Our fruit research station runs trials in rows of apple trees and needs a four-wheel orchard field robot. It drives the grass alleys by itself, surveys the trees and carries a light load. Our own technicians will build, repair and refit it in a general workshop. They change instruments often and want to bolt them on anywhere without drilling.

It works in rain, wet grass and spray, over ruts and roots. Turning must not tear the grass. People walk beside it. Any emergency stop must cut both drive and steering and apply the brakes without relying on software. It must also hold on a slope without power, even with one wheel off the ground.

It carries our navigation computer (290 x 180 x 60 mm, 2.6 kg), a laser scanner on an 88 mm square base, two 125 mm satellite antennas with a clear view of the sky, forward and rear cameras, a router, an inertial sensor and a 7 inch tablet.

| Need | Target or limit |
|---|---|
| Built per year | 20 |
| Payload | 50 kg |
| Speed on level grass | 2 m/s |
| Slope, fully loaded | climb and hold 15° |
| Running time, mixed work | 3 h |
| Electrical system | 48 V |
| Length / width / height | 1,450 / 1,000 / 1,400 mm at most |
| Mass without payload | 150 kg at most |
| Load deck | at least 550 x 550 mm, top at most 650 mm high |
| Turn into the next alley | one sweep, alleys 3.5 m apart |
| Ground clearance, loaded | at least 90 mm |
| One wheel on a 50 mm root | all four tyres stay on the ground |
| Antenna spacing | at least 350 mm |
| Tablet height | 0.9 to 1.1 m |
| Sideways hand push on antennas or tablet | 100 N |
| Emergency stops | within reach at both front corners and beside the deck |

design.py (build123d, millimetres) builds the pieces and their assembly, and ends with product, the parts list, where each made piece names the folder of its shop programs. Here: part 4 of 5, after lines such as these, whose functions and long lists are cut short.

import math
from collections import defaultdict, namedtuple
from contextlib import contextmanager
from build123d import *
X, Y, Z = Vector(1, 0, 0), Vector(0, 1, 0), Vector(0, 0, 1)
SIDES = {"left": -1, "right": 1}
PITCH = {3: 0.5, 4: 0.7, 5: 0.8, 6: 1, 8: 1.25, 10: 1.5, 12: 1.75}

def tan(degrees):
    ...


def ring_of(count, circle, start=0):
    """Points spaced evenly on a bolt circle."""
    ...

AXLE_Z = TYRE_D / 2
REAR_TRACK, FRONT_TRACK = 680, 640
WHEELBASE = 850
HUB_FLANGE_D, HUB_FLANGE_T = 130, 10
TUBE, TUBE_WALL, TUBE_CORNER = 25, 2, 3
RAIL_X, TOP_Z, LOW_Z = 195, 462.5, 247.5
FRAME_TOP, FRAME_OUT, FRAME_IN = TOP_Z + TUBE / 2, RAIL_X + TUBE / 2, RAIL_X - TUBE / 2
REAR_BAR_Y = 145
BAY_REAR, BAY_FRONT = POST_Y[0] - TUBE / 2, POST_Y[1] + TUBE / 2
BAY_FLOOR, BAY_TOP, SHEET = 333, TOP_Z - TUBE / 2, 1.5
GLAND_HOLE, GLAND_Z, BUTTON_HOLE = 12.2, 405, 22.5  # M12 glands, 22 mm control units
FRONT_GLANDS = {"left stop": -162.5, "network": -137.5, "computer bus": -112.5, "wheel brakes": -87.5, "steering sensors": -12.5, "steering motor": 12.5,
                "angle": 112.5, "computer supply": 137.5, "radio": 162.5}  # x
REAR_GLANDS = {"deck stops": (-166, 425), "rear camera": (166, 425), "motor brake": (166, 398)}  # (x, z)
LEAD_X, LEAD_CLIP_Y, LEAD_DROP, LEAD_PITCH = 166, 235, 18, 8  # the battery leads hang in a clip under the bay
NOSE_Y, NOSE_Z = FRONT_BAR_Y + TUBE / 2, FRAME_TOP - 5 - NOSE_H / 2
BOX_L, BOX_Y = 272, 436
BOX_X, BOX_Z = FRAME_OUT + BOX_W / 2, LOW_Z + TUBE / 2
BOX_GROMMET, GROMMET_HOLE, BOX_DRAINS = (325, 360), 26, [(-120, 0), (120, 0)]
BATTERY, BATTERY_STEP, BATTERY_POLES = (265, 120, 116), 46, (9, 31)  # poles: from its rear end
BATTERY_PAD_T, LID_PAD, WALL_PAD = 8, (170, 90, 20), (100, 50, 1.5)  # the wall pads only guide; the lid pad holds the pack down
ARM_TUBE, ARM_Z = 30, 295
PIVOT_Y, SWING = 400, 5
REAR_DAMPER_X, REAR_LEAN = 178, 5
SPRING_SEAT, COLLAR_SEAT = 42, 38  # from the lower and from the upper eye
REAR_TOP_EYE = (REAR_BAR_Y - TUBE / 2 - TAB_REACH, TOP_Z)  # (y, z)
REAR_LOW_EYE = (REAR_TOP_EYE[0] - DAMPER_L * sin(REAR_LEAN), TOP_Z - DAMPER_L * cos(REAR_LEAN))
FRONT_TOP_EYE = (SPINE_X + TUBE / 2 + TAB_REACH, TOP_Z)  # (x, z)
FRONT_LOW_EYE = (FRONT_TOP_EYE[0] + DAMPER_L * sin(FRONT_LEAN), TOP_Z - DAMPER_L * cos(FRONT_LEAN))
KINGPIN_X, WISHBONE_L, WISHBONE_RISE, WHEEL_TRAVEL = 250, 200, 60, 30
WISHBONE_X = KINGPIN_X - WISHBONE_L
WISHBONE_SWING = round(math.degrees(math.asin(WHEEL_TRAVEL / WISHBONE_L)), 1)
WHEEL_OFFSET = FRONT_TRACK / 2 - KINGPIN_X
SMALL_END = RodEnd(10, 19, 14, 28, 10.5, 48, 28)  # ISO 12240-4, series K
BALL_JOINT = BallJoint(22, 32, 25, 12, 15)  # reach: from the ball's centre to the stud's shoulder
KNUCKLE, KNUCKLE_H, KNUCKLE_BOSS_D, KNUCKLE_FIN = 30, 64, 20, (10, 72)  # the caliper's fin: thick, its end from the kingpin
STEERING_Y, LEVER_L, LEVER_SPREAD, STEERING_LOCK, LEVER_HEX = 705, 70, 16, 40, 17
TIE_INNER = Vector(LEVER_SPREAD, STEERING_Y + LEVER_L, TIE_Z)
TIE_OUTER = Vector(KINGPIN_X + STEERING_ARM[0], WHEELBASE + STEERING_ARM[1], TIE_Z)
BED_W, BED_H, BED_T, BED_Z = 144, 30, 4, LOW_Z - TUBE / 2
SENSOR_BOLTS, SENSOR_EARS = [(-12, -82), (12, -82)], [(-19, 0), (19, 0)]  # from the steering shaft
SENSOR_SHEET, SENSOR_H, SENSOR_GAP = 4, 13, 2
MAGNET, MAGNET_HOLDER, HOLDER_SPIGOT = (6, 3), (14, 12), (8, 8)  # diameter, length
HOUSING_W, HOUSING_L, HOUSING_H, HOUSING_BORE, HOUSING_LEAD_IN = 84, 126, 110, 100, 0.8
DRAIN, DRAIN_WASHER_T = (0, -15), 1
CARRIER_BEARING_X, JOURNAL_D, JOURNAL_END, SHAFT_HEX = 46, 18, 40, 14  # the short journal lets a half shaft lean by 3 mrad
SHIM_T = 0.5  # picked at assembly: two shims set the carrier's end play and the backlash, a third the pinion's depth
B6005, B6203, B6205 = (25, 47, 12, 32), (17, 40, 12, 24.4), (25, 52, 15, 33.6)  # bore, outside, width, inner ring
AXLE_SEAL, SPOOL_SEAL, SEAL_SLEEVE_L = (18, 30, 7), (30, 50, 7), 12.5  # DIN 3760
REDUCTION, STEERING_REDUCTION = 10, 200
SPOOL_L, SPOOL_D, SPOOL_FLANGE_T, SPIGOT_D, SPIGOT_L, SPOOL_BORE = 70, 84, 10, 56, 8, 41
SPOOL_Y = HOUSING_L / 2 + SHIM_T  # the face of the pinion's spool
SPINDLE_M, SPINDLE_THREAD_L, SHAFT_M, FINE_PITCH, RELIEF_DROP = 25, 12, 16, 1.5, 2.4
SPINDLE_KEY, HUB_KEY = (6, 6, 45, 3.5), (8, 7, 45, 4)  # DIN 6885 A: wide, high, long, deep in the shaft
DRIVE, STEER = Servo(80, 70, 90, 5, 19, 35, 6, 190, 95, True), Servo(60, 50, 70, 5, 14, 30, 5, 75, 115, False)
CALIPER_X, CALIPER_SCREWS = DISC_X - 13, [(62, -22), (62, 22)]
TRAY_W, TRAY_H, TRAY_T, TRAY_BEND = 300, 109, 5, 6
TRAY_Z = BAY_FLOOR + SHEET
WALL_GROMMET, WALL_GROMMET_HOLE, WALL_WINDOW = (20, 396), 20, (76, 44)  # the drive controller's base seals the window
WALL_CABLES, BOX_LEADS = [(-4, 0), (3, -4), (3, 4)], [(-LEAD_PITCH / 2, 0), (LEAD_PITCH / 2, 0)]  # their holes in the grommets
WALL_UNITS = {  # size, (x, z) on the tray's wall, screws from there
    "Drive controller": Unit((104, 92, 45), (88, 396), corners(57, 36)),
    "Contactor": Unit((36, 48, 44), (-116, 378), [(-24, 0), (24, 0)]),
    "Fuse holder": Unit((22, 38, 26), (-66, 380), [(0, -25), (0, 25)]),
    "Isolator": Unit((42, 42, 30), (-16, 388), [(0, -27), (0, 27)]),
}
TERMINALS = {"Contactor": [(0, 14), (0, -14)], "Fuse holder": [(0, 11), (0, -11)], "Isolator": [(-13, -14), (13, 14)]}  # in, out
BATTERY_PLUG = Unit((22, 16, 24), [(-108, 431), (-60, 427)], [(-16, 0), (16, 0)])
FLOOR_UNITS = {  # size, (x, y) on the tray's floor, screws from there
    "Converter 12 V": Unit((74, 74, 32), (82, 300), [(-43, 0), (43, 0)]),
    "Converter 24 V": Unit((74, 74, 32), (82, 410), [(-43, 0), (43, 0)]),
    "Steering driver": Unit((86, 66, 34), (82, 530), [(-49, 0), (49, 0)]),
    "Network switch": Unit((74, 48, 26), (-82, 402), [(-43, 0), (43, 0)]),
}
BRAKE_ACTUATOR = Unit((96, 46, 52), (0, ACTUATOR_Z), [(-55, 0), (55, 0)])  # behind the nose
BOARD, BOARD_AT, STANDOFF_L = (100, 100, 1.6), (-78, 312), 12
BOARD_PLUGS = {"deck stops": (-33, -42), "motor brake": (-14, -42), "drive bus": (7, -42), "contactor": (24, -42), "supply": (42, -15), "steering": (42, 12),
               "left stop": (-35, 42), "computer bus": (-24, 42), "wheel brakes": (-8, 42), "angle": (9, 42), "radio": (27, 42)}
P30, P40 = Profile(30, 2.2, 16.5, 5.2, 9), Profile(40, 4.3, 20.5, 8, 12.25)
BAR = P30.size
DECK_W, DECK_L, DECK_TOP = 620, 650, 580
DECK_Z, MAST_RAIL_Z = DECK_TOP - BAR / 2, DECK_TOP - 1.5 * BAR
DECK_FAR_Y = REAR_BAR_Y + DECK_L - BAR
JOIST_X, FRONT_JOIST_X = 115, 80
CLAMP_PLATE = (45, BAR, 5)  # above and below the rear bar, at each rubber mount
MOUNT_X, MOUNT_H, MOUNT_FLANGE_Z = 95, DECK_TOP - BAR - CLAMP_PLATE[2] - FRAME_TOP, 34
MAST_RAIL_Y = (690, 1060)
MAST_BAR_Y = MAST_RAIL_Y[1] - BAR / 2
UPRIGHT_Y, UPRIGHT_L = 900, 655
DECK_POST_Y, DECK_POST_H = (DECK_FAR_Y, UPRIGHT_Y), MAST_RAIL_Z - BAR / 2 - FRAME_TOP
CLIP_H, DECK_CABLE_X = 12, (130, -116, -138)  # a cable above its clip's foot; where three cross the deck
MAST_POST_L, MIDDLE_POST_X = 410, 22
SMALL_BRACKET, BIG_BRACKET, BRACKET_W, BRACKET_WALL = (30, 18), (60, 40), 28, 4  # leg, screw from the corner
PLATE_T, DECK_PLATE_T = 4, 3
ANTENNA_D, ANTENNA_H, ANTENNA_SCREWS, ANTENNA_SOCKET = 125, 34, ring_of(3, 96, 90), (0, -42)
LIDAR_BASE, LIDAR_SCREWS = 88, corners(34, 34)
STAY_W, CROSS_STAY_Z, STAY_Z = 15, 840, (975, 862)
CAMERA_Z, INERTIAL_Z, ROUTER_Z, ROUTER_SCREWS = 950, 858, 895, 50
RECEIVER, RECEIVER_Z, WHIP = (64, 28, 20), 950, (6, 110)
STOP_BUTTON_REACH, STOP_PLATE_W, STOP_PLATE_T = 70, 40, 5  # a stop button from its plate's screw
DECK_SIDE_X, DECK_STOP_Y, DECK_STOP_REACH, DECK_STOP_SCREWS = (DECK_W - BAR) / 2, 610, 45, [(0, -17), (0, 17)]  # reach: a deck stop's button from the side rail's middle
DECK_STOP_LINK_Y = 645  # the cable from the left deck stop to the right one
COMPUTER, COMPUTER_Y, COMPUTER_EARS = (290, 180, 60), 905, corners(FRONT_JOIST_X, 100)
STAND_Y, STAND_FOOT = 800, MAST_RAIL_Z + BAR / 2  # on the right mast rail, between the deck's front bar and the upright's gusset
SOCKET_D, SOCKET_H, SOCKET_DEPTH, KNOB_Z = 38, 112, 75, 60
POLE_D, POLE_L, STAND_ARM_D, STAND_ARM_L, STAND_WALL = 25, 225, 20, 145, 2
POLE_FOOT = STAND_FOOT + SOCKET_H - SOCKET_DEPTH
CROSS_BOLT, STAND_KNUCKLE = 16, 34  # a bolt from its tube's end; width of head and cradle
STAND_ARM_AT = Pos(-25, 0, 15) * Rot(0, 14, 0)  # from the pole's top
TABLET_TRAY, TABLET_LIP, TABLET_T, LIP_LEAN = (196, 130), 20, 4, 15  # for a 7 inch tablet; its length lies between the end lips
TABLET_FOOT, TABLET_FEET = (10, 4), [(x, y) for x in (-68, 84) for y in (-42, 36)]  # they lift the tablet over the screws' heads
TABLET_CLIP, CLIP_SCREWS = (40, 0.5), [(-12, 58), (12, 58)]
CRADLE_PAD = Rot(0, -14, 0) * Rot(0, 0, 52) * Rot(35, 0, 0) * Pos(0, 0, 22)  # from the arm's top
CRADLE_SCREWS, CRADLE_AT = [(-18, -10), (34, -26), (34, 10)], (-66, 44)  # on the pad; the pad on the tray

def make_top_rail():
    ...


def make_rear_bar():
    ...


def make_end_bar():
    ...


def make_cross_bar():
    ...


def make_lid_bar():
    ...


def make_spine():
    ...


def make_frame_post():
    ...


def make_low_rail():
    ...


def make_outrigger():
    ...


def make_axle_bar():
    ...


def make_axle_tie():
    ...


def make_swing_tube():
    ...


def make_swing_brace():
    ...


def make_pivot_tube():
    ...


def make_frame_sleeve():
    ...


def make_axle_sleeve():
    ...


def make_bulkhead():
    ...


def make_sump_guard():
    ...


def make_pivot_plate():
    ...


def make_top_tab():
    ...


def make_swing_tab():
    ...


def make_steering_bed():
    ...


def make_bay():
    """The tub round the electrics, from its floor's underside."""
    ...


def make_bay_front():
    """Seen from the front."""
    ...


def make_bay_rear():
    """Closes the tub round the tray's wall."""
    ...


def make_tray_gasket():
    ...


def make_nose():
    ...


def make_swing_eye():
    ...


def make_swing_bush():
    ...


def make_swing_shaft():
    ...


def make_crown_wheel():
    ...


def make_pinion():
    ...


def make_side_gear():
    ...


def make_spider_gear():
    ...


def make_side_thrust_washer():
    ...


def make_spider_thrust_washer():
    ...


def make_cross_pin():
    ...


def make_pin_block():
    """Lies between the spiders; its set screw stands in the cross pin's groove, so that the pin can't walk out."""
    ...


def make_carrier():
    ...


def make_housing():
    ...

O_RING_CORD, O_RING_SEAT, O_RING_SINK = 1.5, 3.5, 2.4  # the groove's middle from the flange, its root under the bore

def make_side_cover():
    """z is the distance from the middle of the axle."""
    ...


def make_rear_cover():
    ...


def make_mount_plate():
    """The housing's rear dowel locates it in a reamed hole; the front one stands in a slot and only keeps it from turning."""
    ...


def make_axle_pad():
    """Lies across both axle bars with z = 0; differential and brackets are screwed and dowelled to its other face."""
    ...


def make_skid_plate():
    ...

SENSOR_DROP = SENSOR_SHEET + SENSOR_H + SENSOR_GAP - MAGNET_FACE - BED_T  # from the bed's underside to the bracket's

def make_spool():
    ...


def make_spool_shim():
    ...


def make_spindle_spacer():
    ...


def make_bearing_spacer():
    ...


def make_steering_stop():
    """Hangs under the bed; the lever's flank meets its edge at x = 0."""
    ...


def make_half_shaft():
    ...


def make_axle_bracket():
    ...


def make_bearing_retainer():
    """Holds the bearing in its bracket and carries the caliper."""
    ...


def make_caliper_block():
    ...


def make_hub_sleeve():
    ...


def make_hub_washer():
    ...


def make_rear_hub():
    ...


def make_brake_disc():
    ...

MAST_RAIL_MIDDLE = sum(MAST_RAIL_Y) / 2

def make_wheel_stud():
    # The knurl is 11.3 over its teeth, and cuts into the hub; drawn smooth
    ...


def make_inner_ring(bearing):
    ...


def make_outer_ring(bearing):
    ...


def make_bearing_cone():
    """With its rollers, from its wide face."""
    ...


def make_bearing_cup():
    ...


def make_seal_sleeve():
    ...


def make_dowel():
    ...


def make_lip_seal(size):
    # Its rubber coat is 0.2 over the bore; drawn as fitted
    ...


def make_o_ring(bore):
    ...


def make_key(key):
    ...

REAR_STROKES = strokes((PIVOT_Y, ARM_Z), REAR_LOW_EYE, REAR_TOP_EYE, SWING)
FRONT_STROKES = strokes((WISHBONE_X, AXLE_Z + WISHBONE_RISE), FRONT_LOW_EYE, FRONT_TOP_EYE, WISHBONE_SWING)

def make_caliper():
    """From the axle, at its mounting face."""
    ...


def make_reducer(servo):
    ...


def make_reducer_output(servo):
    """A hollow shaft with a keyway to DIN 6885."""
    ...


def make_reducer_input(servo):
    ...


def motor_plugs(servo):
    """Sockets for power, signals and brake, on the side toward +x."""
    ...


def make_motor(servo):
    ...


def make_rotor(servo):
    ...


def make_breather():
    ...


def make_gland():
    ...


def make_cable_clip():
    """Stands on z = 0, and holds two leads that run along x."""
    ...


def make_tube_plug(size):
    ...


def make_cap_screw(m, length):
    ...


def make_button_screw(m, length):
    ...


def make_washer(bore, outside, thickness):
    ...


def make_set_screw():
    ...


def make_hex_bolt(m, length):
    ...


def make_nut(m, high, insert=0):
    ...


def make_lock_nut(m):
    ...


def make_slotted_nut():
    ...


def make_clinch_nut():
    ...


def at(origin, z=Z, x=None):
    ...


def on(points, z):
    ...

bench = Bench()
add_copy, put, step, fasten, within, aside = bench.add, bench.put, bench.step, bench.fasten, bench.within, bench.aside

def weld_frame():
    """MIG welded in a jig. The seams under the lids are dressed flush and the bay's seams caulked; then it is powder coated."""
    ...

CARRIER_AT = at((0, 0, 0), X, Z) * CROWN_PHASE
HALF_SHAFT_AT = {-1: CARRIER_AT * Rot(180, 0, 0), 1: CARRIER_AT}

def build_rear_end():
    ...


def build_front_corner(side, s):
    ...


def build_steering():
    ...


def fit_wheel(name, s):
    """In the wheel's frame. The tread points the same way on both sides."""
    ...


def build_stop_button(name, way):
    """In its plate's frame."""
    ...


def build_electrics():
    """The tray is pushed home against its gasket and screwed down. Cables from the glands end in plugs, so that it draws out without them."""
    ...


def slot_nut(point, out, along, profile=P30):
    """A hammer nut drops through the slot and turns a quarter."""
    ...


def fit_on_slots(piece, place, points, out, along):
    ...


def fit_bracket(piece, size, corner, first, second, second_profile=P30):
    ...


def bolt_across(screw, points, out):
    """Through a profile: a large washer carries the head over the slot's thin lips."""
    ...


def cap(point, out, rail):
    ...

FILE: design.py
def build_rack():
    inside, rail_top = DECK_W / 2 - BAR, MAST_RAIL_Z + BAR / 2
    put("Deck front bar", Pos(0, DECK_FAR_Y, DECK_Z))
    step([add_copy("Joist", at((s * JOIST_X, (REAR_BAR_Y + DECK_FAR_Y) / 2, DECK_Z), Z, Y)) for s in (-1, 1)], -Y)
    bolt_across("Button screw M8x50", [(s * JOIST_X, DECK_FAR_Y + BAR / 2, DECK_Z) for s in (-1, 1)], Y)
    step([add_copy("Front joist", at((s * FRONT_JOIST_X, (DECK_FAR_Y + MAST_BAR_Y) / 2, DECK_Z), Z, Y)) for s in (-1, 1)], Y)
    bolt_across("Button screw M8x50", [(s * FRONT_JOIST_X, DECK_FAR_Y - BAR / 2, DECK_Z) for s in (-1, 1)], -Y)
    put("Deck rear bar", Pos(0, REAR_BAR_Y, DECK_Z), -Y)
    bolt_across("Button screw M8x50", [(s * JOIST_X, REAR_BAR_Y - BAR / 2, DECK_Z) for s in (-1, 1)], -Y)
    mast_bar = put("Mast bar", Pos(0, MAST_BAR_Y, DECK_Z), Y)
    bolt_across("Button screw M8x50", [(s * FRONT_JOIST_X, MAST_BAR_Y + BAR / 2, DECK_Z) for s in (-1, 1)], Y)
    for side, s in SIDES.items():
        x = s * (DECK_W - BAR) / 2
        rail = put(f"{side.title()} deck side", at((x, (REAR_BAR_Y + DECK_FAR_Y) / 2, DECK_Z), Z, Y), X * s)
        for y, way in ((REAR_BAR_Y + BAR / 2, Y), (DECK_FAR_Y - BAR / 2, -Y)):
            fit_bracket("Corner bracket", SMALL_BRACKET, (s * inside, y, DECK_Z), X * -s, way)
        cap((x, DECK_FAR_Y + BAR / 2, DECK_Z), Y, rail)
        if s < 0:
            cap((x, REAR_BAR_Y - BAR / 2, DECK_Z), -Y, rail)
        else:
            put("Rear camera", at((x, REAR_BAR_Y - BAR / 2, DECK_Z), -Y, -Z), -Y, 20)
        x = s * RAIL_X
        rail = put("Mast rail", at((x, MAST_RAIL_MIDDLE, MAST_RAIL_Z), Z, Y), -Z)
        put("Corner post", at((x, MAST_BAR_Y, DECK_TOP + MAST_POST_L / 2), Y, Z), Z)
        bolt_across("Button screw M8x80", [(x, MAST_BAR_Y, rail_top - BAR)], -Z)
        put("Upright", at((x, UPRIGHT_Y, rail_top + UPRIGHT_L / 2), Y, Z), Z)
        put("Middle post", at((s * MIDDLE_POST_X, MAST_BAR_Y, DECK_TOP + MAST_POST_L / 2), Y, Z), Z)
        bolt_across("Button screw M8x50", [(s * MIDDLE_POST_X, MAST_BAR_Y, DECK_TOP - BAR)], -Z)
        for y, way in zip(MAST_RAIL_Y, (-Y, Y)):
            fit_bracket("Gusset", BIG_BRACKET, Vector(x, UPRIGHT_Y, rail_top) + way * P40.size / 2, way, Z, P40)
            cap((x, y, MAST_RAIL_Z), way, rail)
        fit_bracket("Corner bracket", SMALL_BRACKET, (s * (MIDDLE_POST_X + BAR / 2), MAST_BAR_Y, DECK_TOP), X * s, Z)
        fit_bracket("Gusset", BIG_BRACKET, (s * (RAIL_X - BAR / 2), MAST_BAR_Y, DECK_TOP), X * -s, Z)
        cap((s * (RAIL_X + BAR / 2), MAST_BAR_Y, DECK_Z), X * s, mast_bar)
    put("Stand socket", Pos(RAIL_X, STAND_Y, STAND_FOOT), Z)
    bolt_across("Button screw M8x50", [(RAIL_X, STAND_Y, STAND_FOOT - BAR)], -Z)


def fit_sensors():
    for point in COMPUTER_EARS:
        slot_nut((point[0], COMPUTER_Y + point[1], DECK_TOP), Z, Y)
    with within(Pos(0, COMPUTER_Y, DECK_TOP)):
        put("Deck plate", Location(), Z)
        put("Computer", Pos(0, 0, DECK_PLATE_T), Z)
        fasten("Cap screw M6x16", on(COMPUTER_EARS, DECK_PLATE_T + 5), Z)
    face = MAST_BAR_Y + BAR / 2
    fit_on_slots("Cross stay", at((0, face, CROSS_STAY_Z), Y, X), [(s * RAIL_X, face, CROSS_STAY_Z) for s in (-1, 1)], Y, Z)
    ends = Vector(MIDDLE_POST_X, face, STAY_Z[0]), Vector(RAIL_X, face, STAY_Z[1])
    fit_on_slots("Diagonal stay", at((ends[0] + ends[1]) / 2, Y, ends[1] - ends[0]), ends, Y, Z)
    router = Vector(MIDDLE_POST_X, face - BAR, ROUTER_Z)
    fit_on_slots("Router", at(router, -Y, Z), [router + Z * e * ROUTER_SCREWS for e in (-1, 1)], -Y, Z)
    receiver = (RAIL_X, face, RECEIVER_Z)
    fit_on_slots("Radio receiver", at(receiver, Y, Z), [receiver], Y, Z)
    for side, s in SIDES.items():
        with within(at((s * RAIL_X, MAST_BAR_Y, DECK_TOP + MAST_POST_L), Z, -Y)):
            build_stop_button(f"{side} stop button", Z)
            fasten("Button screw M8x20", [(0, 0, STOP_PLATE_T)], Z)
        for piece, z in [("Camera", CAMERA_Z), *[("Inertial sensor", INERTIAL_Z)] * (s < 0)]:
            point = (s * (RAIL_X - BAR / 2), MAST_BAR_Y, z)
            fit_on_slots(piece, at(point, X * -s, Z * s), [point], X * -s, Z)
        with within(Pos(s * RAIL_X, UPRIGHT_Y, MAST_RAIL_Z + BAR / 2 + UPRIGHT_L) * Rot(0, 0, 180)):
            put("Antenna plate", Location(), Z)
            fasten("Button screw M8x20", [(0, 0, PLATE_T)], Z)
            put("Antenna", Pos(0, 0, PLATE_T), Z)
            fasten("Button screw M4x10", on(ANTENNA_SCREWS, 0), -Z)
    with within(Pos(0, MAST_BAR_Y, DECK_TOP + MAST_POST_L)):
        put("Lidar plate", Location(), Z)
        fasten("Button screw M8x20", [(s * MIDDLE_POST_X, 0, PLATE_T) for s in (-1, 1)], Z)
        put("Lidar", Pos(0, 0, PLATE_T), Z)
        fasten("Button screw M4x10", on(LIDAR_SCREWS, 0), -Z)


def fit_deck_stops():
    """Under the deck's side rails, with the buttons' heads level with the deck."""
    under = DECK_TOP - BAR
    for s in (-1, 1):
        rail, button = s * DECK_SIDE_X, s * (DECK_SIDE_X + DECK_STOP_REACH)
        fit_on_slots("Deck stop plate", at((rail, DECK_STOP_Y, under), -Z, X * s), [(rail, DECK_STOP_Y + y, under) for _, y in DECK_STOP_SCREWS], -Z, Y)
        put("Stop button", Pos(button, DECK_STOP_Y, under), Z, 20)
        put("Stop contact", at((button, DECK_STOP_Y, under - PLATE_T), -Z, X), -Z, 15)


def fit_clips():
    for s in (-1, 1):
        put("Cable clip", at((s * LEAD_X, LEAD_CLIP_Y, BAY_FLOOR), -Z, Y), -Y - Z * 0.1, 30, glue="Bay-1")
    back = MAST_BAR_Y - BAR / 2
    posts = (("Corner post-1", -RAIL_X, (880, 760)), ("Corner post-2", RAIL_X, (880, 760)),
             ("Middle post-1", -MIDDLE_POST_X, (880, 780, 660)), ("Middle post-2", MIDDLE_POST_X, (780, 660)))
    step([add_copy("Mast clip", at((x, back, z), -Y, Z), glue=post) for post, x, heights in posts for z in heights], -Y, 60)
    put("Mast clip", at((BAR / 2 - RAIL_X, MAST_BAR_Y, 780), X, Z), X, 10, glue="Corner post-1")
    step([add_copy("Mast clip", at((x, DECK_FAR_Y, DECK_TOP), Z, Y), glue="Deck front bar-1") for x in DECK_CABLE_X], Z, 10)
    step([add_copy("Mast clip", at((-DECK_SIDE_X, y, DECK_TOP - BAR), -Z, Y), glue="Left deck side-1") for y in (300, 480)], -Z, 10)
    step([add_copy("Mast clip", at((x, DECK_STOP_LINK_Y, DECK_TOP - BAR), -Z, X), glue=joist) for x, joist in ((-JOIST_X, "Joist-1"), (JOIST_X, "Joist-2"))], -Z, 10)


def cross_bolt(z):
    fasten("Cap screw M6x45", [(0, STAND_KNUCKLE / 2, z)], Y)
    fasten("Lock nut M6", [(0, -STAND_KNUCKLE / 2, z)], -Y)


def build_tablet_holder():
    tray = put("Tablet tray", Location())
    step([add_copy("Rubber foot", at((*point, TABLET_T), -Z), glue=tray) for point in TABLET_FEET], Z, 10)
    put("Tablet clip", Pos(0, 0, -TABLET_CLIP[1]), Y)
    fasten("Button screw M4x6", on(CLIP_SCREWS, -TABLET_CLIP[1]), -Z)


def build_stand():
    """Its socket came with the rack."""
    put("Stand pole", Pos(RAIL_X, STAND_Y, POLE_FOOT), Z, 90)
    put("Star knob", at((RAIL_X + POLE_D / 2 + 12, STAND_Y, STAND_FOOT + KNOB_Z), X), X, 15)
    with within(Pos(RAIL_X, STAND_Y, POLE_FOOT + POLE_L)):
        put("Stand head", Location(), Z, 50)
        cross_bolt(-CROSS_BOLT)
        with within(STAND_ARM_AT):
            put("Stand arm", Location(), Z, 50)
            cross_bolt(CROSS_BOLT)
            with within(Pos(0, 0, STAND_ARM_L)):
                put("Tray cradle", Location(), Z, 50)
                cross_bolt(-CROSS_BOLT)
                with within(CRADLE_PAD):
                    with aside("tablet holder", Z, 40), within(Pos(-CRADLE_AT[0], -CRADLE_AT[1], 0)):
                        build_tablet_holder()
                    fasten("Sheet screw 4.2x13", on(CRADLE_SCREWS, TABLET_T), Z)


def build_deck():
    for s in (-1, 1):
        place = Pos(s * MOUNT_X, REAR_BAR_Y, FRAME_TOP)
        step([add_copy("Mount base", place), add_copy("Mount bell", place)], Z)
        fasten("Button screw M8x40", [(s * MOUNT_X, REAR_BAR_Y, BAY_TOP)], -Z)  # a low head: the tray slides out under it
        put("Clamp plate", place * Pos(0, 0, MOUNT_H), Z)
    step([add_copy("Deck post", at((s * RAIL_X, DECK_FAR_Y, FRAME_TOP + DECK_POST_H / 2), Y, Z)) for s in (-1, 1)], Z)
    fasten("Button screw M8x45", [(s * RAIL_X, DECK_FAR_Y, BAY_TOP) for s in (-1, 1)], -Z)
    with aside("rack", Z, 100):
        build_rack()
    for s in (-1, 1):
        put("Mast foot", Pos(s * RAIL_X, UPRIGHT_Y, FRAME_TOP), X * s)
    fasten("Cap screw M8x120", [(s * RAIL_X, UPRIGHT_Y, BAY_TOP) for s in (-1, 1)], -Z)  # ties each upright to the steel frame
    step([add_copy("Clamp plate", Pos(s * MOUNT_X, REAR_BAR_Y, DECK_TOP)) for s in (-1, 1)], Z)
    fasten("Button screw M8x50", [(s * MOUNT_X, REAR_BAR_Y, DECK_TOP + CLAMP_PLATE[2]) for s in (-1, 1)], Z)
    bolt_across("Button screw M8x80", [(s * RAIL_X, DECK_FAR_Y, DECK_TOP) for s in (-1, 1)], Z)
    fit_sensors()
    fit_deck_stops()
    fit_clips()
    build_stand()


def build_robot():
    """Pivots are greased. Screws in tapped holes and nuts that don't lock themselves get thread locker."""
    weld_frame()
    build_rear_end()
    for side, s in SIDES.items():
        build_front_corner(side, s)
    build_steering()
    build_electrics()
    build_deck()
    for side, s in SIDES.items():
        with within(Pos(0, 0, AXLE_Z) * HALF_SHAFT_AT[s] * Pos(0, 0, REAR_TRACK / 2), f"{side} rear wheel"):
            fit_wheel(f"{side} rear wheel", s)
        with within(at((s * FRONT_TRACK / 2, WHEELBASE, AXLE_Z), X * s, Z), f"{side} front wheel"):
            fit_wheel(f"{side} front wheel", s)


# ---- How it moves ----
def joint(name, kind, base, moves, point, axis, **more):
    return {"name": name, "type": kind, "on": base, "moves": moves, "at": list(point), "axis": list(axis), **more}


def damper_motion(name, carrier, low, top, axis, stroke, copy):
    """A damper's two joints, the pin that closes its loop, and its spring."""
    along = (top - low).normalized()
    joints = [joint(name, "hinge", "frame", name, top, axis), joint(f"{name} stroke", "slide", name, f"{name} rod", low, along, range=[-stroke[1], stroke[0]])]
    spring = {"copy": copy, "from": [f"{name} rod", list(low + along * SPRING_SEAT)], "to": [name, list(top - along * COLLAR_SEAT)]}
    return joints, {"between": [f"{name} rod", carrier], "at": list(low), "axis": list(axis)}, spring


def motion():
    """A wheel rises over a bump and drops into a rut. The steering's range is the controller's; its stops lie 2 degrees beyond."""
    # The springs stand at mid stroke with half the payload; empty, the frame rides 10 higher than drawn
    centre, pin = Vector(0, 0, AXLE_Z), Plane(CARRIER_AT).x_dir
    joints = [
        joint("swing arm", "hinge", "frame", "swing arm", (0, PIVOT_Y, ARM_Z), -X, range=[-SWING, SWING]),
        joint("axle", "hinge", "swing arm", "carrier", centre, -X),
        joint("pinion", "hinge", "swing arm", "pinion", centre + Y * HOUSING_L, -Y),
        joint("drive rotor", "hinge", "swing arm", "drive rotor", centre + Y * (SPOOL_Y + SPOOL_L + DRIVE.reducer), -Y),
        joint("upper spider", "hinge", "carrier", "upper spider", centre + pin * 20, pin),
        joint("lower spider", "hinge", "carrier", "lower spider", centre - pin * 20, -pin),
        joint("steering", "hinge", "frame", "steering", (0, STEERING_Y, BED_Z), Z, range=[-STEERING_LOCK, STEERING_LOCK]),
        joint("steering rotor", "hinge", "frame", "steering rotor", (0, STEERING_Y, BED_Z + BED_T + SPOOL_L + STEER.reducer), Z),
    ]
    loops, springs, stops = [], [], []
    for number, (side, s) in enumerate(SIDES.items(), 1):
        knuckle, lower, upper, tie_rod = (f"{side} {name}" for name in ("knuckle", "lower wishbone", "upper wishbone", "tie rod"))
        pivot, kingpin = Vector(s * WISHBONE_X, WHEELBASE, AXLE_Z), Vector(s * KINGPIN_X, WHEELBASE, AXLE_Z)
        inner, outer = (Vector(s * p.X, p.Y, p.Z) for p in (TIE_INNER, TIE_OUTER))
        joints += [
            joint(f"{side} rear wheel", "hinge", "carrier", f"{side} rear wheel", centre + X * s * CARRIER_BEARING_X, -X),
            joint(lower, "hinge", "frame", lower, pivot - Z * WISHBONE_RISE, Y * -s, range=[-WISHBONE_SWING, WISHBONE_SWING]),
            joint(upper, "hinge", "frame", upper, pivot + Z * WISHBONE_RISE, Y * -s),
            joint(f"{side} kingpin", "ball", lower, knuckle, kingpin - Z * WISHBONE_RISE, Z),
            joint(tie_rod, "ball", "steering", tie_rod, inner, (outer - inner).normalized()),
            joint(f"{side} front wheel", "hinge", knuckle, f"{side} front wheel", kingpin + X * s * WHEEL_OFFSET, -X),
        ]
        loops += [{"between": [upper, knuckle], "type": "ball", "at": list(kingpin + Z * WISHBONE_RISE), "axis": list(Z)},
                  {"between": [tie_rod, knuckle], "type": "ball", "at": list(outer), "axis": list(Z)}]
        rear = [Vector(s * REAR_DAMPER_X, *eye) for eye in (REAR_LOW_EYE, REAR_TOP_EYE)]
        front = [Vector(s * x, WHEELBASE, z) for x, z in (FRONT_LOW_EYE, FRONT_TOP_EYE)]
        for two, loop, spring in (damper_motion(f"{side} rear damper", "swing arm", *rear, X, REAR_STROKES, f"Rear spring-{number}"),
                                  damper_motion(f"{side} front damper", upper, *front, Y, FRONT_STROKES, f"Front spring-{number}")):
            joints, loops, springs = joints + two, loops + [loop], springs + [spring]
        stops += [{"joint": lower, "at": e * WISHBONE_SWING, "between": [f"Front damper rod-{number}", f"Damper body-{number + 2}"]} for e in (-1, 1)]
    stops += [{"joint": "swing arm", "at": e * SWING, "between": ["Rear damper rod-1", "Damper body-1"]} for e in (-1, 1)]
    bends = [[f"Bump stop-{number}", f"Damper body-{number}"] for number in range(1, len(springs) + 1)]
    return {"joints": joints, "loops": loops, "springs": springs, "stops": stops, "bends": bends}


# ---- What the pieces are ----
def made(material, finish, *names):
    return {name: {"folder": name.lower().replace(" ", "_"), "material": material, "finish": finish} for name in names}


def bought(name, finish, material=None, grams=None, threads=(), **more):
    return {"bought": name, "finish": finish, **{key: value for key, value in (("material", material), ("grams", grams), ("threads", list(threads))) if value}, **more}


def thread(d, points, z0, z1, male=False, pitch=None):
    return [{"male": male, "d": d, "pitch": pitch or PITCH[d], "from": [*point, z0], "to": [*point, z1]} for point in points]


def gear_motor(name, servo, ratio, reducer_grams, motor, motor_grams):
    reducer = f"flanged planetary reducer 80 mm {ratio}:1 with keyed input and keyed hollow output shaft"
    mounts = thread(servo.m, ring_of(4, servo.circle, 45), servo.reducer, servo.reducer - 14)
    return {
        f"{name} reducer": bought(reducer, "aluminium", "steel", reducer_grams[0], mounts),
        f"{name} reducer output": bought(reducer, "steel", "steel", reducer_grams[1]),
        f"{name} reducer input": bought(reducer, "steel", "steel", reducer_grams[2]),
        f"{name} motor": bought(motor, "black paint", "aluminium", motor_grams[0]),
        f"{name} rotor": bought(motor, "steel", "steel", motor_grams[1]),
    }


def rod_end(end, grams):
    name = f"heavy-duty rod end ISO 12240-4 K male M{end.m}, heat-treated 42CrMo4, maintenance-free"
    shank_thread = {"male": True, "d": end.m, "pitch": PITCH[end.m], "from": [end.length - end.thread, 0, 0], "to": [end.length, 0, 0]}
    return {f"Rod end M{end.m}": bought(name, "zinc steel", "steel", grams[0], [shank_thread]), f"Rod end ball M{end.m}": bought(name, "chrome", "steel", grams[1])}


def fasteners():
    """Screws are of class 8.8 or better, zinc plated. Bearings are sealed (2RS), with C3 play for their tight seats."""
    standards = {"Cap screw": "ISO4762", "Button screw": "ISO7380", "Hex bolt": "ISO4017", "Set screw": "ISO4026", "Sheet screw": "TAPPING", "Lock nut": "ISO10511", "Thin nut": "ISO4035",
                 "Dowel": "ISO2338", "Gland": "GLAND", "Clinch nut": "CLINCH", "Inner ring": "BEARING", "Outer ring": "BEARING"}
    sizes = {name: name.rpartition(" ") for name in bench.places}
    return {name: {"bought": f"{standards[kind]} {size}"} for name, (kind, _, size) in sizes.items() if kind in standards}


def parts_list():
    centre, steel, black, bright = [(0, 0)], "mild steel S235", "black paint", "aluminium"
    damper, mount = "coil-over damper with bump stop, 188 between 10 mm eyes at mid stroke", "rubber bell mount M8, 70 high"
    taper, ball_joint = "taper roller bearing 32005 X, 25x47x15", "load-carrying suspension ball joint with boot, press-in 32, stud M12"
    return {
        **made(steel, black, "Rear bar", "Top rail", "End bar", "Cross bar", "Lid bar", "Spine", "Frame post", "Low rail", "Outrigger", "Pivot plate", "Top tab", "Steering bed"),
        **made("structural steel S355", black, "Bulkhead"),
        **made(steel, black, "Sump guard", "Pivot tube", "Swing eye", "Swing tube", "Swing brace", "Axle bar", "Axle tie", "Swing tab", "Wishbone boss", "Wishbone leg",
               "Wishbone eye", "Wishbone tab", "Frame sleeve", "Axle sleeve", "Axle pad", "Steering stop"),
        **made("steel DC01", black, "Bay", "Bay front", "Bay rear", "Nose", "Battery box", "Box inner side", "Box outer side", "Box lid"),
        **made("steel DC01", "silver paint", "Rim half"),
        **made(steel, "zinc steel", "Skid plate", "Steering lever", "Sensor bracket"),
        **made("structural steel S355", "zinc steel", "Bearing retainer"),
        **made("steel C45", "zinc steel", "Knuckle", "Tie rod", "Ball spacer", "Hub washer"),
        **made("steel C45", "chrome", "Swing shaft", "Wishbone shaft"),
        **made("steel C45", "steel", "Bearing spacer", "Spindle spacer", "Pin block"),
        **made("alloy steel 42CrMo4", "zinc steel", "Half shaft", "Stub axle", "Steering shaft"),
        **made("case-hardening steel 16MnCr5", "steel", "Crown wheel", "Pinion", "Side gear", "Spider gear", "Cross pin"),
        **made("ductile iron", "cast iron", "Carrier"),
        **made("stainless steel 420", "stainless steel", "Brake disc"),
        **made("stainless steel 304", "stainless steel", "Spool shim", "Swing shim", "Wishbone shim"),
        **made("stainless spring steel 301", "stainless steel", "Tablet clip"),
        **made("phosphor bronze", "bronze", "Swing bush", "Wishbone bush", "Side thrust washer", "Spider thrust washer"),
        **made("spring steel", black, "Rear spring", "Front spring"),
        **made("aluminium 6061-T6", bright, "Housing", "Side cover", "Rear cover", "Mount plate", "Spool", "Axle bracket", "Hub sleeve", "Rear hub", "Front hub", "Mast foot", "Magnet holder"),
        **made("aluminium 6061-T6", black, "Caliper block", "Stand socket", "Stand pole", "Stand arm"),
        **made("aluminium 5052-H32", bright, "Bay lid", "Deck plate", "Antenna plate", "Lidar plate", "Clamp plate", "Stop plate", "Deck stop plate"),
        **made("aluminium 5052-H32", black, "Electrical tray", "Cross stay", "Diagonal stay", "Tablet tray"),
        **made("aluminium 6063-T6", bright, "Left deck side", "Right deck side", "Deck rear bar", "Deck front bar", "Joist", "Front joist", "Mast rail", "Mast bar", "Deck post",
               "Upright", "Corner post", "Middle post"),
        **made("PA12", "black plastic", "Stand head", "Tray cradle"),
        **made("foam", "dark grey foam", "Battery pad", "Lid pad", "Wall pad", "Box gasket", "Lid gasket", "Tray gasket"),
        **made("FR4", "green plastic", "Controller board"),
        **fasteners(),
        **gear_motor("Drive", DRIVE, REDUCTION, (1570, 380, 150), "brushless motor 48 V 1 kW 3000 rpm with 24 V 4 Nm spring brake, Hall sensors and 1024-line encoder", (3100, 900)),
        **gear_motor("Steering", STEER, STEERING_REDUCTION, (2220, 580, 120), "brushless motor 48 V 100 W 3000 rpm with Hall sensors", (600, 180)),
        **rod_end(SMALL_END, (42, 15)),
        **{f"O-ring {bore}": {"bought": f"ORING {bore}x{O_RING_CORD}"} for bore in (41.5, 53.5, 97.5)},
        "Tyre": bought("knobby tyre 16x6.50-8 with inner tube and rim band", "black rubber", "rubber NR", 3400),  # tube and band aren't drawn
        "Valve": bought("valve stem TR13 of the inner tube", "black rubber", "rubber EPDM", 8),
        "Wheel stud": bought("knurled wheel stud M10x1.25x28", "zinc steel", "steel", 24, thread(10, centre, HUB_FLANGE_T, 28, True, 1.25)),
        "Wheel nut M10x1.25": bought("self-locking all-metal flange nut DIN 6927 M10x1.25", "zinc steel", "steel", 12, thread(10, centre, 0, 11.4, pitch=1.25)),
        "Ball joint": bought(ball_joint, "blackened steel", "steel", 115),
        "Ball stud": bought(ball_joint, "zinc steel", "steel", 75, thread(BALL_JOINT.m, centre, -BALL_JOINT.reach, -BALL_JOINT.reach - BALL_JOINT.thread, True)),
        "Circlip": bought("circlip DIN 471 32x1.5", "blackened steel", "spring steel", 4, flexible=True),
        "Bearing cone 32005": bought(taper, "steel", "steel", 78),
        "Bearing cup 32005": bought(taper, "steel", "steel", 37),
        "Seal sleeve": bought("hardened, plunge-ground seal sleeve 25x30x12.5", "steel", "steel", 21),
        "Slotted nut M25x1.5": bought("self-locking slotted shaft nut M25x1.5", "zinc steel", "steel", 42, thread(SPINDLE_M, centre, 0, 10.5, pitch=FINE_PITCH)),
        "Axle seal": bought("shaft seal DIN 3760 18x30x7", "black rubber", "rubber NBR", 6),
        "Spool seal": bought("shaft seal DIN 3760 30x50x7", "black rubber", "rubber NBR", 14),
        "Shim": bought(f"shim ring DIN 988 37x47x{SHIM_T}", "steel", "steel", 3),
        "Sealing washer": bought("sealing washer DIN 7603 A 6x10x1", "copper", "copper", 0.4),
        "Slot washer": bought("large washer ISO 7093 M8", "zinc steel", "steel", 6),
        "Key 6x6x45": bought("parallel key DIN 6885 A 6x6x45", "steel", "steel", 12),
        "Key 8x7x45": bought("parallel key DIN 6885 A 8x7x45", "steel", "steel", 19),
        "Breather": bought("gearbox breather M8", "brass", "brass", 22, thread(8, centre, 0, -10, True)),
        "Caliper": bought("hydraulic brake caliper for 140 x 3 discs", black, "aluminium", 220, thread(8, CALIPER_SCREWS, 0, 11)),
        "Damper body": bought(damper, "chrome", "aluminium", 190, thread(32, centre, -16, -62, True, 1.5)),
        "Rear damper rod": bought(damper, "chrome", "steel", 170),
        "Front damper rod": bought(damper, "chrome", "steel", 180),  # the same damper, its stroke cut from 53 to 45 by spacers
        "Bump stop": bought(damper, "black rubber", "rubber NR 70 Shore A", 9),
        "Spring collar": bought("spring preload collar M32x1.5", "chrome", "aluminium", 18, thread(32, centre, 0, 7, pitch=1.5)),
        "Magnet": {"bought": "MAGNET {}x{}".format(*MAGNET)},
        "Rubber foot": {"bought": "FOOT {}x{}".format(*TABLET_FOOT)},
        "Angle sensor": bought("absolute Hall angle sensor 5 V, 0.5 to 4.5 V", "black plastic", "PA6", 25, thread(4, SENSOR_EARS, 0, 8)),
        "Standoff": {"bought": f"STANDOFF M3x{STANDOFF_L}"},
        "Battery": bought("LiFePO4 battery pack 25.6 V 30 Ah with 60 A BMS protection and thermistor, for use in series", "dark blue plastic", "ABS", 6200),
        "Battery plug": bought("panel plug and socket XT90 90 A", "yellow plastic", "PA6", 25),
        "Fuse holder": bought("bolt-down fuse 60 A 80 V in holder, with terminal boots", "black plastic", "PA6", 60),
        "Isolator": bought("battery isolator switch 48 V 100 A with key and terminal boots", "#5a1418 plastic", "PA6", 130),
        "Contactor": bought("contactor 48 V 100 A, coil 24 V, with precharge resistor and terminal boots", "black plastic", "PA6", 350),
        "Drive controller": bought("sealed brushless motor driver 48 V 50 A with base gasket, CAN, Hall and encoder inputs and safe torque off", black, "aluminium", 650),
        "Steering driver": bought("fused brushless motor driver 48 V 8 A", black, "aluminium", 250),
        "Converter 12 V": bought("fused DC-DC converter 48 V to 12 V 10 A", bright, "aluminium", 300),
        "Converter 24 V": bought("fused DC-DC converter 48 V to 24 V 5 A", bright, "aluminium", 300),
        "Network switch": bought("Ethernet switch 12 V 3 W with passive PoE", "dark grey paint", "steel", 150),
        "Radio receiver": bought("outdoor radio control receiver 5 V 1 W with whip antenna and 5 A stop relay", "black plastic", "ASA", 70),
        # The brake fluid and the calipers' pistons aren't drawn
        "Brake actuator": bought("sealed spring-applied hydraulic brake actuator, released by 24 V 40 W, held off by 10 W", black, "aluminium", 950),
        "Stop button": bought("emergency stop mushroom head 22 mm, IP67", "red plastic", "PA6", 35, thread(22, centre, 0, -14, True, 1)),
        "Stop contact": bought("sealed stop switch block 22 mm, normally closed, 24 V 6 A", "black plastic", "PA6", 25, thread(22, centre, 0, 14, pitch=1)),
        "Grommet": bought(f"sealing grommet for two 6 mm leads in a {GROMMET_HOLE} hole", "black rubber", "rubber EPDM", 4),
        "Wall grommet": bought(f"sealing grommet for three 4 mm cables in a {WALL_GROMMET_HOLE} hole", "black rubber", "rubber EPDM", 3),
        "Cable clip": bought("self-adhesive cable clip, a cord grip for two 6 mm leads", "black plastic", "PA6", 3),
        "Mast clip": bought("self-adhesive cable clip, a cord grip for cables to 5 mm", "black plastic", "PA6", 2),
        "Inertial sensor": bought("inertial sensor 5 V 1 W", "black plastic", "ASA", 50),
        "Computer": bought("sealed fanless navigation computer 12 V 45 W with dual satellite receiver and CAN", bright, "aluminium", 2600),
        "Antenna": bought("satellite antenna 5 V", "#b4bcc4 plastic", "ASA", 280, thread(4, ANTENNA_SCREWS, 0, 9)),
        "Lidar": bought("multi-layer lidar 12 V 14 W", "dark grey paint", "aluminium", 450, thread(4, LIDAR_SCREWS, 0, 8)),
        "Router": bought("outdoor 2.4 GHz router 12 V 5 W", "black plastic", "ASA", 130),
        "Camera": bought("stereo camera 5 V 2 W", "black plastic", "ASA", 60),
        "Rear camera": bought("rear camera 12 V 2 W with M8 stud", "black plastic", "ASA", 160, thread(8, centre, 0, -14, True)),
        "Mount base": bought(mount, black, "steel", 190, thread(8, centre, 0, 16)),
        "Mount bell": bought(mount, "dark grey paint", "steel", 120, thread(8, centre, MOUNT_H, MOUNT_H - 16)),
        "Tube plug 25": bought("square tube plug 25 x 2", "black plastic", "LDPE", 3),
        "Tube plug 30": bought("square tube plug 30 x 2", "black plastic", "LDPE", 5),
        "End cap": bought("profile end cap 30 x 30", "black plastic", "PA6", 3),
        "Corner bracket": bought("die-cast corner bracket 30 x 30, slot 8", bright, "aluminium", 20),
        "Gusset": bought("die-cast corner bracket 60 x 60, slot 8", bright, "aluminium", 62),
        "Hammer nut M6": bought("hammer nut M6, slot 8", "zinc steel", "steel", 3, thread(6, centre, 1.8, -4)),
        "Star knob": bought("star knob M8x12", "black plastic", "PA6", 20, thread(8, centre, 0, -12, True)),
    }


TRAY_FLOOR, CLIPPED_Z, CLIPPED_Y = TRAY_Z + TRAY_T, DECK_TOP + CLIP_H, MAST_BAR_Y - BAR / 2 - CLIP_H


def cable(d, corners, finish="black rubber", ends_on=("frame", 0), bend=3.3):
    """A cable along a line whose corners are rounded to bend diameters; ends_on names the body that carries the last so many of them."""
    points, (last_body, carried) = [Vector(p) for p in corners], ends_on
    ways = [(b - a).normalized() for a, b in zip(points, points[1:])]
    cuts = [0, *(bend * d * tan(a.get_angle(b) / 2) for a, b in zip(ways, ways[1:])), 0]
    stations = []
    for k, way in enumerate(ways):
        for n, point in ((k, points[k] + way * cuts[k]), (k + 1, points[k + 1] - way * cuts[k + 1])):
            if not stations or (point - stations[-1][1]).length > 2:
                stations.append((last_body if n >= len(points) - carried else "frame", point, way))
    return {"d": d, "finish": finish, "through": [[body, [round(v, 2) for v in point], [round(v, 4) for v in way]] for body, point, way in stations]}


def from_board(plug, lane):
    """Up from one of the board's plugs to a height."""
    x, y = (centre + offset for centre, offset in zip(BOARD_AT, BOARD_PLUGS[plug]))
    return [(x, y, TRAY_Z + STANDOFF_L + BOARD[2]), (x, y, lane)]


def out_front(gland, beyond=706):
    return [(FRONT_GLANDS[gland], y, GLAND_Z) for y in (570, beyond)]


def out_back(gland):
    x, z = REAR_GLANDS[gland]
    return [(x, y, z) for y in (250, 183)]


def through_wall(number, *ys):
    across, down = WALL_CABLES[number]
    return [(WALL_GROMMET[0] + across, y, WALL_GROMMET[1] - down) for y in ys]


def over_deck(x, y, lane):
    """Up through the rack, and along a clip to the computer's back."""
    return [(x, y, CLIPPED_Z), (DECK_CABLE_X[lane], 752, CLIPPED_Z), (DECK_CABLE_X[lane], COMPUTER_Y - COMPUTER[1] / 2, CLIPPED_Z)]


def stud(unit, number):
    (x, z), (across, up) = WALL_UNITS[unit].at, TERMINALS[unit][number]
    return x + across, BAY_REAR - WALL_UNITS[unit].size[2] - 9, z + up


def battery_leads():
    """Out of the box, down beside the bay, back under its floor and up to the plugs."""
    (left, right), face = BATTERY_PLUG.at, BAY_REAR - BATTERY_PLUG.size[2]
    pole_z, (hole_y, hole_z) = BOX_Z + SHEET + BATTERY_PAD_T + BATTERY[2] - BATTERY_STEP + 8, BOX_GROMMET
    cables = []
    for s, (x, z) in ((-1, (left[0] - 4, left[1])), (1, right)):
        for pole, (e, _) in zip(BATTERY_POLES, BOX_LEADS):
            y, under, back = hole_y + e, BAY_FLOOR - LEAD_DROP - e, 159 - e
            cables.append(cable(6, [(s * BOX_X, BOX_Y - BATTERY[0] / 2 + pole, pole_z), (s * 225, y, hole_z), (s * 186, y, hole_z), (s * 186, y, under), (s * LEAD_X, 270, under),
                                    (s * LEAD_X, back, under), (s * LEAD_X, back, z + e), (x, back, z + e), (x, face, z + e)]))
    return cables


def power_cables():
    red, (left, right), face = "red plastic", BATTERY_PLUG.at, BAY_REAR - BATTERY_PLUG.size[2]
    return [
        cable(6, [(left[0] + 11, 200, 429), (right[0] - 11, 200, 429)]),
        cable(6, [(right[0] + 11, 200, right[1]), (36, 200, right[1])]),
        cable(6, [(left[0] + 6, face, left[1]), (left[0] + 6, 163, left[1]), stud("Fuse holder", 0)], red),
        cable(6, [stud("Fuse holder", 1), (-69, 178, 335), (-26, 176, 335), stud("Isolator", 0)], red),
        cable(6, [stud("Isolator", 1), (-25, 160, 408), (-90, 158, 408), stud("Contactor", 0)]),
        cable(6, [stud("Contactor", 1), (-90, 162, 348), (-10, 165, 348), (12, 182, 362), (36, 182, 362)]),
        cable(3, [stud("Isolator", 1), *through_wall(1, 176, 258), (23, 258, 356), (23, 282, 356), (45, 282, 356)], red),
        cable(3, [(36, 192, 392), *through_wall(2, 192, 250), (23, 250, 348), (23, 282, 348), (45, 282, 348)]),
        cable(5, [(100, 337, 352), (100, 373, 352)]),
        cable(5, [(116, BAY_REAR, 384), (116, 440, 384), (110, 475, 356), (110, 497, 356)]),
        cable(4, [*from_board("supply", 392), (20, 385, 392), (20, 385, 358), (45, 385, 358)]),
        cable(4, [(45, 325, 346), (25, 325, 346), (25, 395, 346), (-45, 395, 346)]),
        cable(5, [(119, 330, 356), (145, 330, 356), (145, 420, GLAND_Z), *out_front("computer supply"), *over_deck(146, 716, 0)]),
    ]


def motor_cables():
    """The drive motor's cables hang in a loop from the controller to their sockets beside the swing arm's pivot."""
    signal, power, brake = ((DRIVE.flange / 2 + 14, SPOOL_Y + SPOOL_L + DRIVE.reducer + along, AXLE_Z - across) for _, across, along in motor_plugs(DRIVE))
    steer_y, steer_z = STEERING_Y - STEER.flange / 2 - 14, BED_Z + BED_T + SPOOL_L + STEER.reducer + motor_plugs(STEER)[0][2]
    foot = WALL_UNITS["Drive controller"].at[1] - WALL_UNITS["Drive controller"].size[1] / 2
    cables = [cable(d, [(x, 190, foot), (x, 190, plug[2]), (x, *plug[1:]), plug], ends_on=("swing arm", 2)) for d, x, plug in ((10, 90, power), (6, 76, signal))]
    cables.append(cable(4, [*from_board("motor brake", 424), (110, 270, 424), (166, 280, 398), *out_back("motor brake")[1:], (148, 183, 360), (148, 183, 250), (108, 260, AXLE_Z),
                            (108, *brake[1:]), brake], ends_on=("swing arm", 2)))
    for d, gland, e, start in ((6, "steering motor", 1, 530), (5, "steering sensors", -1, 520)):
        x = FRONT_GLANDS[gland]
        cables.append(cable(d, [(39, start, 355), (x, start, 355), (x, start, GLAND_Z), (x, 641, GLAND_Z), (10 * e, 641, steer_z), (10 * e, steer_y, steer_z)]))
    return cables


def brake_hoses():
    """To the front calipers, and through the bulkheads and over the swing arm's pivot to the rear ones."""
    cables, end, nipple, loop = [], BRAKE_ACTUATOR.size[0] / 2, 81, 160
    for side, s in SIDES.items():
        port = [(s * x, 1015, 394) for x in (end, loop)]
        front = [(s * x, WHEELBASE + nipple, AXLE_Z) for x in (loop, KINGPIN_X + KNUCKLE / 2 - 8)]
        cables.append(cable(5, [*port, *front], ends_on=(f"{side} knuckle", 2), bend=8))  # it hangs free in an S, with slack for full lock at full droop
        cables.append(cable(5, [(s * end, 1015, 422), (s * 72, 1015, 422), (s * 72, 960, 380), (s * 30, 925, 360), (s * 30, 775, 360), (s * 135, 645, 322), (s * 135, 375, 322),
                                (s * 135, 310, ARM_Z), (s * 135, 190, ARM_Z), (s * 150, nipple, AXLE_Z), (s * (CALIPER_X - 8), nipple, AXLE_Z)], ends_on=("swing arm", 4)))
    return cables


def stop_cables():
    """The stop loop: a cable to each front button, the right one's through the radio receiver, and one to the left deck stop and on to the right one."""
    contact, face = DECK_TOP + MAST_POST_L - 30, MAST_BAR_Y + BAR / 2 + RECEIVER[2] / 2
    slot, beside, button = RAIL_X + BAR / 2 - 4.5, RAIL_X + BAR / 2 + 10, MAST_BAR_Y - STOP_BUTTON_REACH
    deck, clipped, entry = DECK_SIDE_X + DECK_STOP_REACH, DECK_TOP - BAR - CLIP_H, 518

    def up_the_post(s):
        return [(s * 176, 720, TOP_Z), (s * 176, 930, TOP_Z), (s * 176, 975, 497), (s * beside, MAST_BAR_Y, 497), (s * beside, MAST_BAR_Y, 600),
                (s * slot, MAST_BAR_Y, 650), (s * slot, MAST_BAR_Y, 820)]

    return [
        cable(4, [*from_board("deck stops", 425), (-166, 270, 425), *out_back("deck stops")[1:], (-172, 183, 478), (-203, 183, 488), (-280, 200, 532), (-DECK_SIDE_X, 240, clipped),
                  (-DECK_SIDE_X, 555, clipped), (-deck, 580, entry), (-deck, DECK_STOP_Y - 12, entry)], "light grey plastic"),
        cable(4, [(-deck, DECK_STOP_Y + 12, entry), (-deck, DECK_STOP_LINK_Y, entry), (-290, DECK_STOP_LINK_Y, clipped), (290, DECK_STOP_LINK_Y, clipped),
                  (deck, DECK_STOP_LINK_Y, entry), (deck, DECK_STOP_Y + 12, entry)], "light grey plastic"),
        cable(4, [*from_board("left stop", GLAND_Z), (-162.5, 420, GLAND_Z), *out_front("left stop", 640)[1:], *up_the_post(-1), (-beside, MAST_BAR_Y, 860), (-beside, 1015, 890),
                  (-RAIL_X, button, 915), (-RAIL_X, button, contact - 12)]),
        cable(5, [*from_board("radio", 420), (150, 520, 420), *out_front("radio", 640), *up_the_post(1), (beside, MAST_BAR_Y, 845), (beside, face, 872), (RAIL_X, face, 897),
                  (RAIL_X, face, RECEIVER_Z - RECEIVER[0] / 2)]),
        cable(4, [(RAIL_X + RECEIVER[1] / 2, face, contact), (beside + 6, face, contact), (beside + 6, button, contact), (RAIL_X + 12, button, contact)]),
    ]

def control_cables():
    switch, sensor = TRAY_FLOOR + FLOOR_UNITS["Network switch"].size[2], BED_Z - SENSOR_DROP + SENSOR_SHEET + SENSOR_H - 2.5
    return [
        cable(4, [*from_board("contactor", 396), *through_wall(0, 270, 195), (16, 195, 336), (-116, 195, 336), (-116, 195, 354)]),
        cable(4, [*from_board("drive bus", 410), (62, 270, 410), (62, BAY_REAR, 410)]),
        cable(4, [*from_board("steering", 380), (60, 440, 380), (60, 475, 356), (60, 497, 356)]),
        cable(4, [*from_board("angle", 412), (100, 530, 412), *out_front("angle", 640), (85, 680, 360), (85, STEERING_Y, 290), (85, STEERING_Y, sensor), (13, STEERING_Y, sensor)]),
        cable(4, [*from_board("wheel brakes", GLAND_Z), *out_front("wheel brakes", 720), (-15, 775, 395), (-15, NOSE_Y - BRAKE_ACTUATOR.size[2], 395 + 13)]),
        cable(4, [*from_board("computer bus", GLAND_Z), *out_front("computer bus"), *over_deck(-146, 716, 1)]),
        cable(5, [(-110, 412, switch), (-110, 412, 392), (-137.5, 480, 392), *out_front("network"), *over_deck(-156, 716, 2)]),
        cable(4, [(-58, 412, switch), (-58, 412, 436), (166, 290, 436), *out_back("rear camera"), (225, 170, 430), (295, 108, 495), (295, 108, 519)]),
    ]


def mast_cables():
    front, side, z, inside = COMPUTER_Y + COMPUTER[1] / 2, COMPUTER[0] / 2, DECK_TOP + 32, RAIL_X - BAR / 2 - CLIP_H
    cables = [
        cable(5, [(0, MAST_BAR_Y - 40, 1009), (0, 982, 1009), (0, 982, 965), (-MIDDLE_POST_X, CLIPPED_Y, 920), (-MIDDLE_POST_X, CLIPPED_Y, z), (-MIDDLE_POST_X, front, z)]),
        cable(5, [(MIDDLE_POST_X, CLIPPED_Y, ROUTER_Z - 70), (MIDDLE_POST_X, CLIPPED_Y, z), (MIDDLE_POST_X, front, z)]),
        cable(4, [(-inside, MAST_BAR_Y, INERTIAL_Z - 30), (-inside, MAST_BAR_Y, 720), (-115, CLIPPED_Y, 660), (-115, CLIPPED_Y, z), (-115, front, z)]),
    ]
    for s in (-1, 1):
        x, socket, slot = s * RAIL_X, UPRIGHT_Y - ANTENNA_SOCKET[1], UPRIGHT_Y + P40.size / 2 - 4
        cables += [
            cable(4, [(s * 170, MAST_BAR_Y - 14, CAMERA_Z), (s * 170, 1015, CAMERA_Z), (x, CLIPPED_Y, 915), (x, CLIPPED_Y, 700), (s * 135, CLIPPED_Y, 650), (s * 135, CLIPPED_Y, z), (s * 135, front, z)]),
            cable(5, [(x, socket, 1193), (x, socket, 1170), (x, slot, 1130), (x, slot, 720), (x, slot + 20, 680), (s * 168, slot + 24, z), (s * side, slot + 24, z)]),
        ]
    return cables


def harness():
    return [*battery_leads(), *power_cables(), *motor_cables(), *brake_hoses(), *stop_cables(), *control_cables(), *mast_cables()]


if __name__ == "__main__":
    build_robot()
    copies = bench.copies
    assembly = Compound(children=[
        *copies("Rear bar", make_rear_bar()),  # Rear bar
        *copies("Top rail", make_top_rail()),  # Top rail
        *copies("Frame sleeve", make_frame_sleeve()),  # Frame sleeve
        *copies("End bar", make_end_bar()),  # End bar
        *copies("Cross bar", make_cross_bar()),  # Cross bar
        *copies("Lid bar", make_lid_bar()),  # Lid bar
        *copies("Spine", make_spine()),  # Spine
        *copies("Frame post", make_frame_post()),  # Frame post
        *copies("Low rail", make_low_rail()),  # Low rail
        *copies("Outrigger", make_outrigger()),  # Outrigger
        *copies("Pivot plate", make_pivot_plate()),  # Pivot plate
        *copies("Top tab", make_top_tab()),  # Top tab
        *copies("Steering bed", make_steering_bed()),  # Steering bed
        *copies("Steering stop", make_steering_stop()),  # Steering stop
        *copies("Bulkhead", make_bulkhead()),  # Bulkhead
        *copies("Sump guard", make_sump_guard()),  # Sump guard
        *copies("Bay", make_bay()),  # Bay
        *copies("Bay front", make_bay_front()),  # Bay front
        *copies("Bay rear", make_bay_rear()),  # Bay rear
        *copies("Nose", make_nose()),  # Nose
        *copies("Clinch nut M5", make_clinch_nut()),  # Clinch nut M5
        *copies("Tube plug 25", make_tube_plug(TUBE)),  # Tube plug 25
        *copies("Gland M12", make_gland()),  # Gland M12
        *copies("Thin nut M12x1.5", make_nut(12, 6)),  # Thin nut M12x1.5
        *copies("Tray gasket", make_tray_gasket()),  # Tray gasket
        *copies("Cable clip", make_cable_clip()),  # Cable clip
        *copies("Pivot tube", make_pivot_tube()),  # Pivot tube
        *copies("Swing eye", make_swing_eye()),  # Swing eye
        *copies("Swing tube", make_swing_tube()),  # Swing tube
        *copies("Swing brace", make_swing_brace()),  # Swing brace
        *copies("Axle bar", make_axle_bar()),  # Axle bar
        *copies("Axle tie", make_axle_tie()),  # Axle tie
        *copies("Axle sleeve", make_axle_sleeve()),  # Axle sleeve
        *copies("Axle pad", make_axle_pad()),  # Axle pad
        *copies("Swing tab", make_swing_tab()),  # Swing tab
        *copies("Swing bush", make_swing_bush()),  # Swing bush
        *copies("Tube plug 30", make_tube_plug(ARM_TUBE)),  # Tube plug 30
        *copies("Swing shaft", make_swing_shaft()),  # Swing shaft
        *copies("Housing", make_housing()),  # Housing
        *copies("Carrier", make_carrier()),  # Carrier
        *copies("Pin block", make_pin_block()),  # Pin block
        *copies("Side gear", make_side_gear()),  # Side gear
        *copies("Side thrust washer", make_side_thrust_washer()),  # Side thrust washer
        *copies("Spider gear", make_spider_gear()),  # Spider gear
        *copies("Spider thrust washer", make_spider_thrust_washer()),  # Spider thrust washer
        *copies("Cross pin", make_cross_pin()),  # Cross pin
        *copies("Set screw M5x6", make_set_screw()),  # Set screw M5x6
        *copies("Crown wheel", make_crown_wheel()),  # Crown wheel
        *copies("Cap screw M5x16", make_cap_screw(5, 16)),  # Cap screw M5x16
        *copies("Inner ring 6005", make_inner_ring(B6005)),  # Inner ring 6005
        *copies("Outer ring 6005", make_outer_ring(B6005)),  # Outer ring 6005
        *copies("Side cover", make_side_cover()),  # Side cover
        *copies("O-ring 97.5", make_o_ring(97.5)),  # O-ring 97.5
        *copies("Shim", make_washer(37, 46.9, SHIM_T)),  # Shim
        *copies("Axle seal", make_lip_seal(AXLE_SEAL)),  # Axle seal
        *copies("Cap screw M6x25", make_cap_screw(6, 25)),  # Cap screw M6x25
        *copies("Spool", make_spool()),  # Spool
        *copies("Spool shim", make_spool_shim()),  # Spool shim
        *copies("O-ring 53.5", make_o_ring(53.5)),  # O-ring 53.5
        *copies("Bearing cone 32005", make_bearing_cone()),  # Bearing cone 32005
        *copies("Bearing cup 32005", make_bearing_cup()),  # Bearing cup 32005
        *copies("Spindle spacer", make_spindle_spacer()),  # Spindle spacer
        *copies("Spool seal", make_lip_seal(SPOOL_SEAL)),  # Spool seal
        *copies("Inner ring 6203", make_inner_ring(B6203)),  # Inner ring 6203
        *copies("Outer ring 6203", make_outer_ring(B6203)),  # Outer ring 6203
        *copies("Bearing spacer", make_bearing_spacer()),  # Bearing spacer
        *copies("Pinion", make_pinion()),  # Pinion
        *copies("Seal sleeve", make_seal_sleeve()),  # Seal sleeve
        *copies("Slotted nut M25x1.5", make_slotted_nut()),  # Slotted nut M25x1.5
        *copies("Key 6x6x45", make_key(SPINDLE_KEY)),  # Key 6x6x45
        *copies("Cap screw M6x60", make_cap_screw(6, 60)),  # Cap screw M6x60
        *copies("Thin nut M16x1.5", make_nut(16, 8)),  # Thin nut M16x1.5
        *copies("Drive reducer", make_reducer(DRIVE)),  # Drive reducer
        *copies("Drive reducer output", make_reducer_output(DRIVE)),  # Drive reducer output
        *copies("Drive reducer input", make_reducer_input(DRIVE)),  # Drive reducer input
        *copies("Cap screw M6x16", make_cap_screw(6, 16)),  # Cap screw M6x16
        *copies("Drive motor", make_motor(DRIVE)),  # Drive motor
        *copies("Drive rotor", make_rotor(DRIVE)),  # Drive rotor
        *copies("Cap screw M5x20", make_cap_screw(5, 20)),  # Cap screw M5x20
        *copies("Rear cover", make_rear_cover()),  # Rear cover
        *copies("O-ring 41.5", make_o_ring(41.5)),  # O-ring 41.5
        *copies("Sealing washer", make_washer(6.2, 10, DRAIN_WASHER_T)),  # Sealing washer
        *copies("Hex bolt M6x8", make_hex_bolt(6, 8)),  # Hex bolt M6x8
        *copies("Skid plate", make_skid_plate()),  # Skid plate
        *copies("Button screw M5x12", make_button_screw(5, 12)),  # Button screw M5x12
        *copies("Breather", make_breather()),  # Breather
        *copies("Dowel 6x16", make_dowel()),  # Dowel 6x16
        *copies("Mount plate", make_mount_plate()),  # Mount plate
        *copies("Half shaft", make_half_shaft()),  # Half shaft
        *copies("Axle bracket", make_axle_bracket()),  # Axle bracket
        *copies("Inner ring 6205", make_inner_ring(B6205)),  # Inner ring 6205
        *copies("Outer ring 6205", make_outer_ring(B6205)),  # Outer ring 6205
        *copies("Bearing retainer", make_bearing_retainer()),  # Bearing retainer
        *copies("Button screw M5x16", make_button_screw(5, 16)),  # Button screw M5x16
        *copies("Hub sleeve", make_hub_sleeve()),  # Hub sleeve
        *copies("Key 8x7x45", make_key(HUB_KEY)),  # Key 8x7x45
        *copies("Rear hub", make_rear_hub()),  # Rear hub
        *copies("Wheel stud", make_wheel_stud()),  # Wheel stud
        *copies("Brake disc", make_brake_disc()),  # Brake disc
        *copies("Hub washer", make_hub_washer()),  # Hub washer
        *copies("Lock nut M16x1.5", make_lock_nut(16)),  # Lock nut M16x1.5
        *copies("Caliper", make_caliper()),  # Caliper
        *copies("Caliper block", make_caliper_block()),  # Caliper block
        *copies("Cap screw M8x90", make_cap_screw(8, 90)),  # Cap screw M8x90
        *copies("Button screw M8x40", make_button_screw(8, 40)),  # Button screw M8x40
        *copies("Button screw M8x45", make_button_screw(8, 45)),  # Button screw M8x45
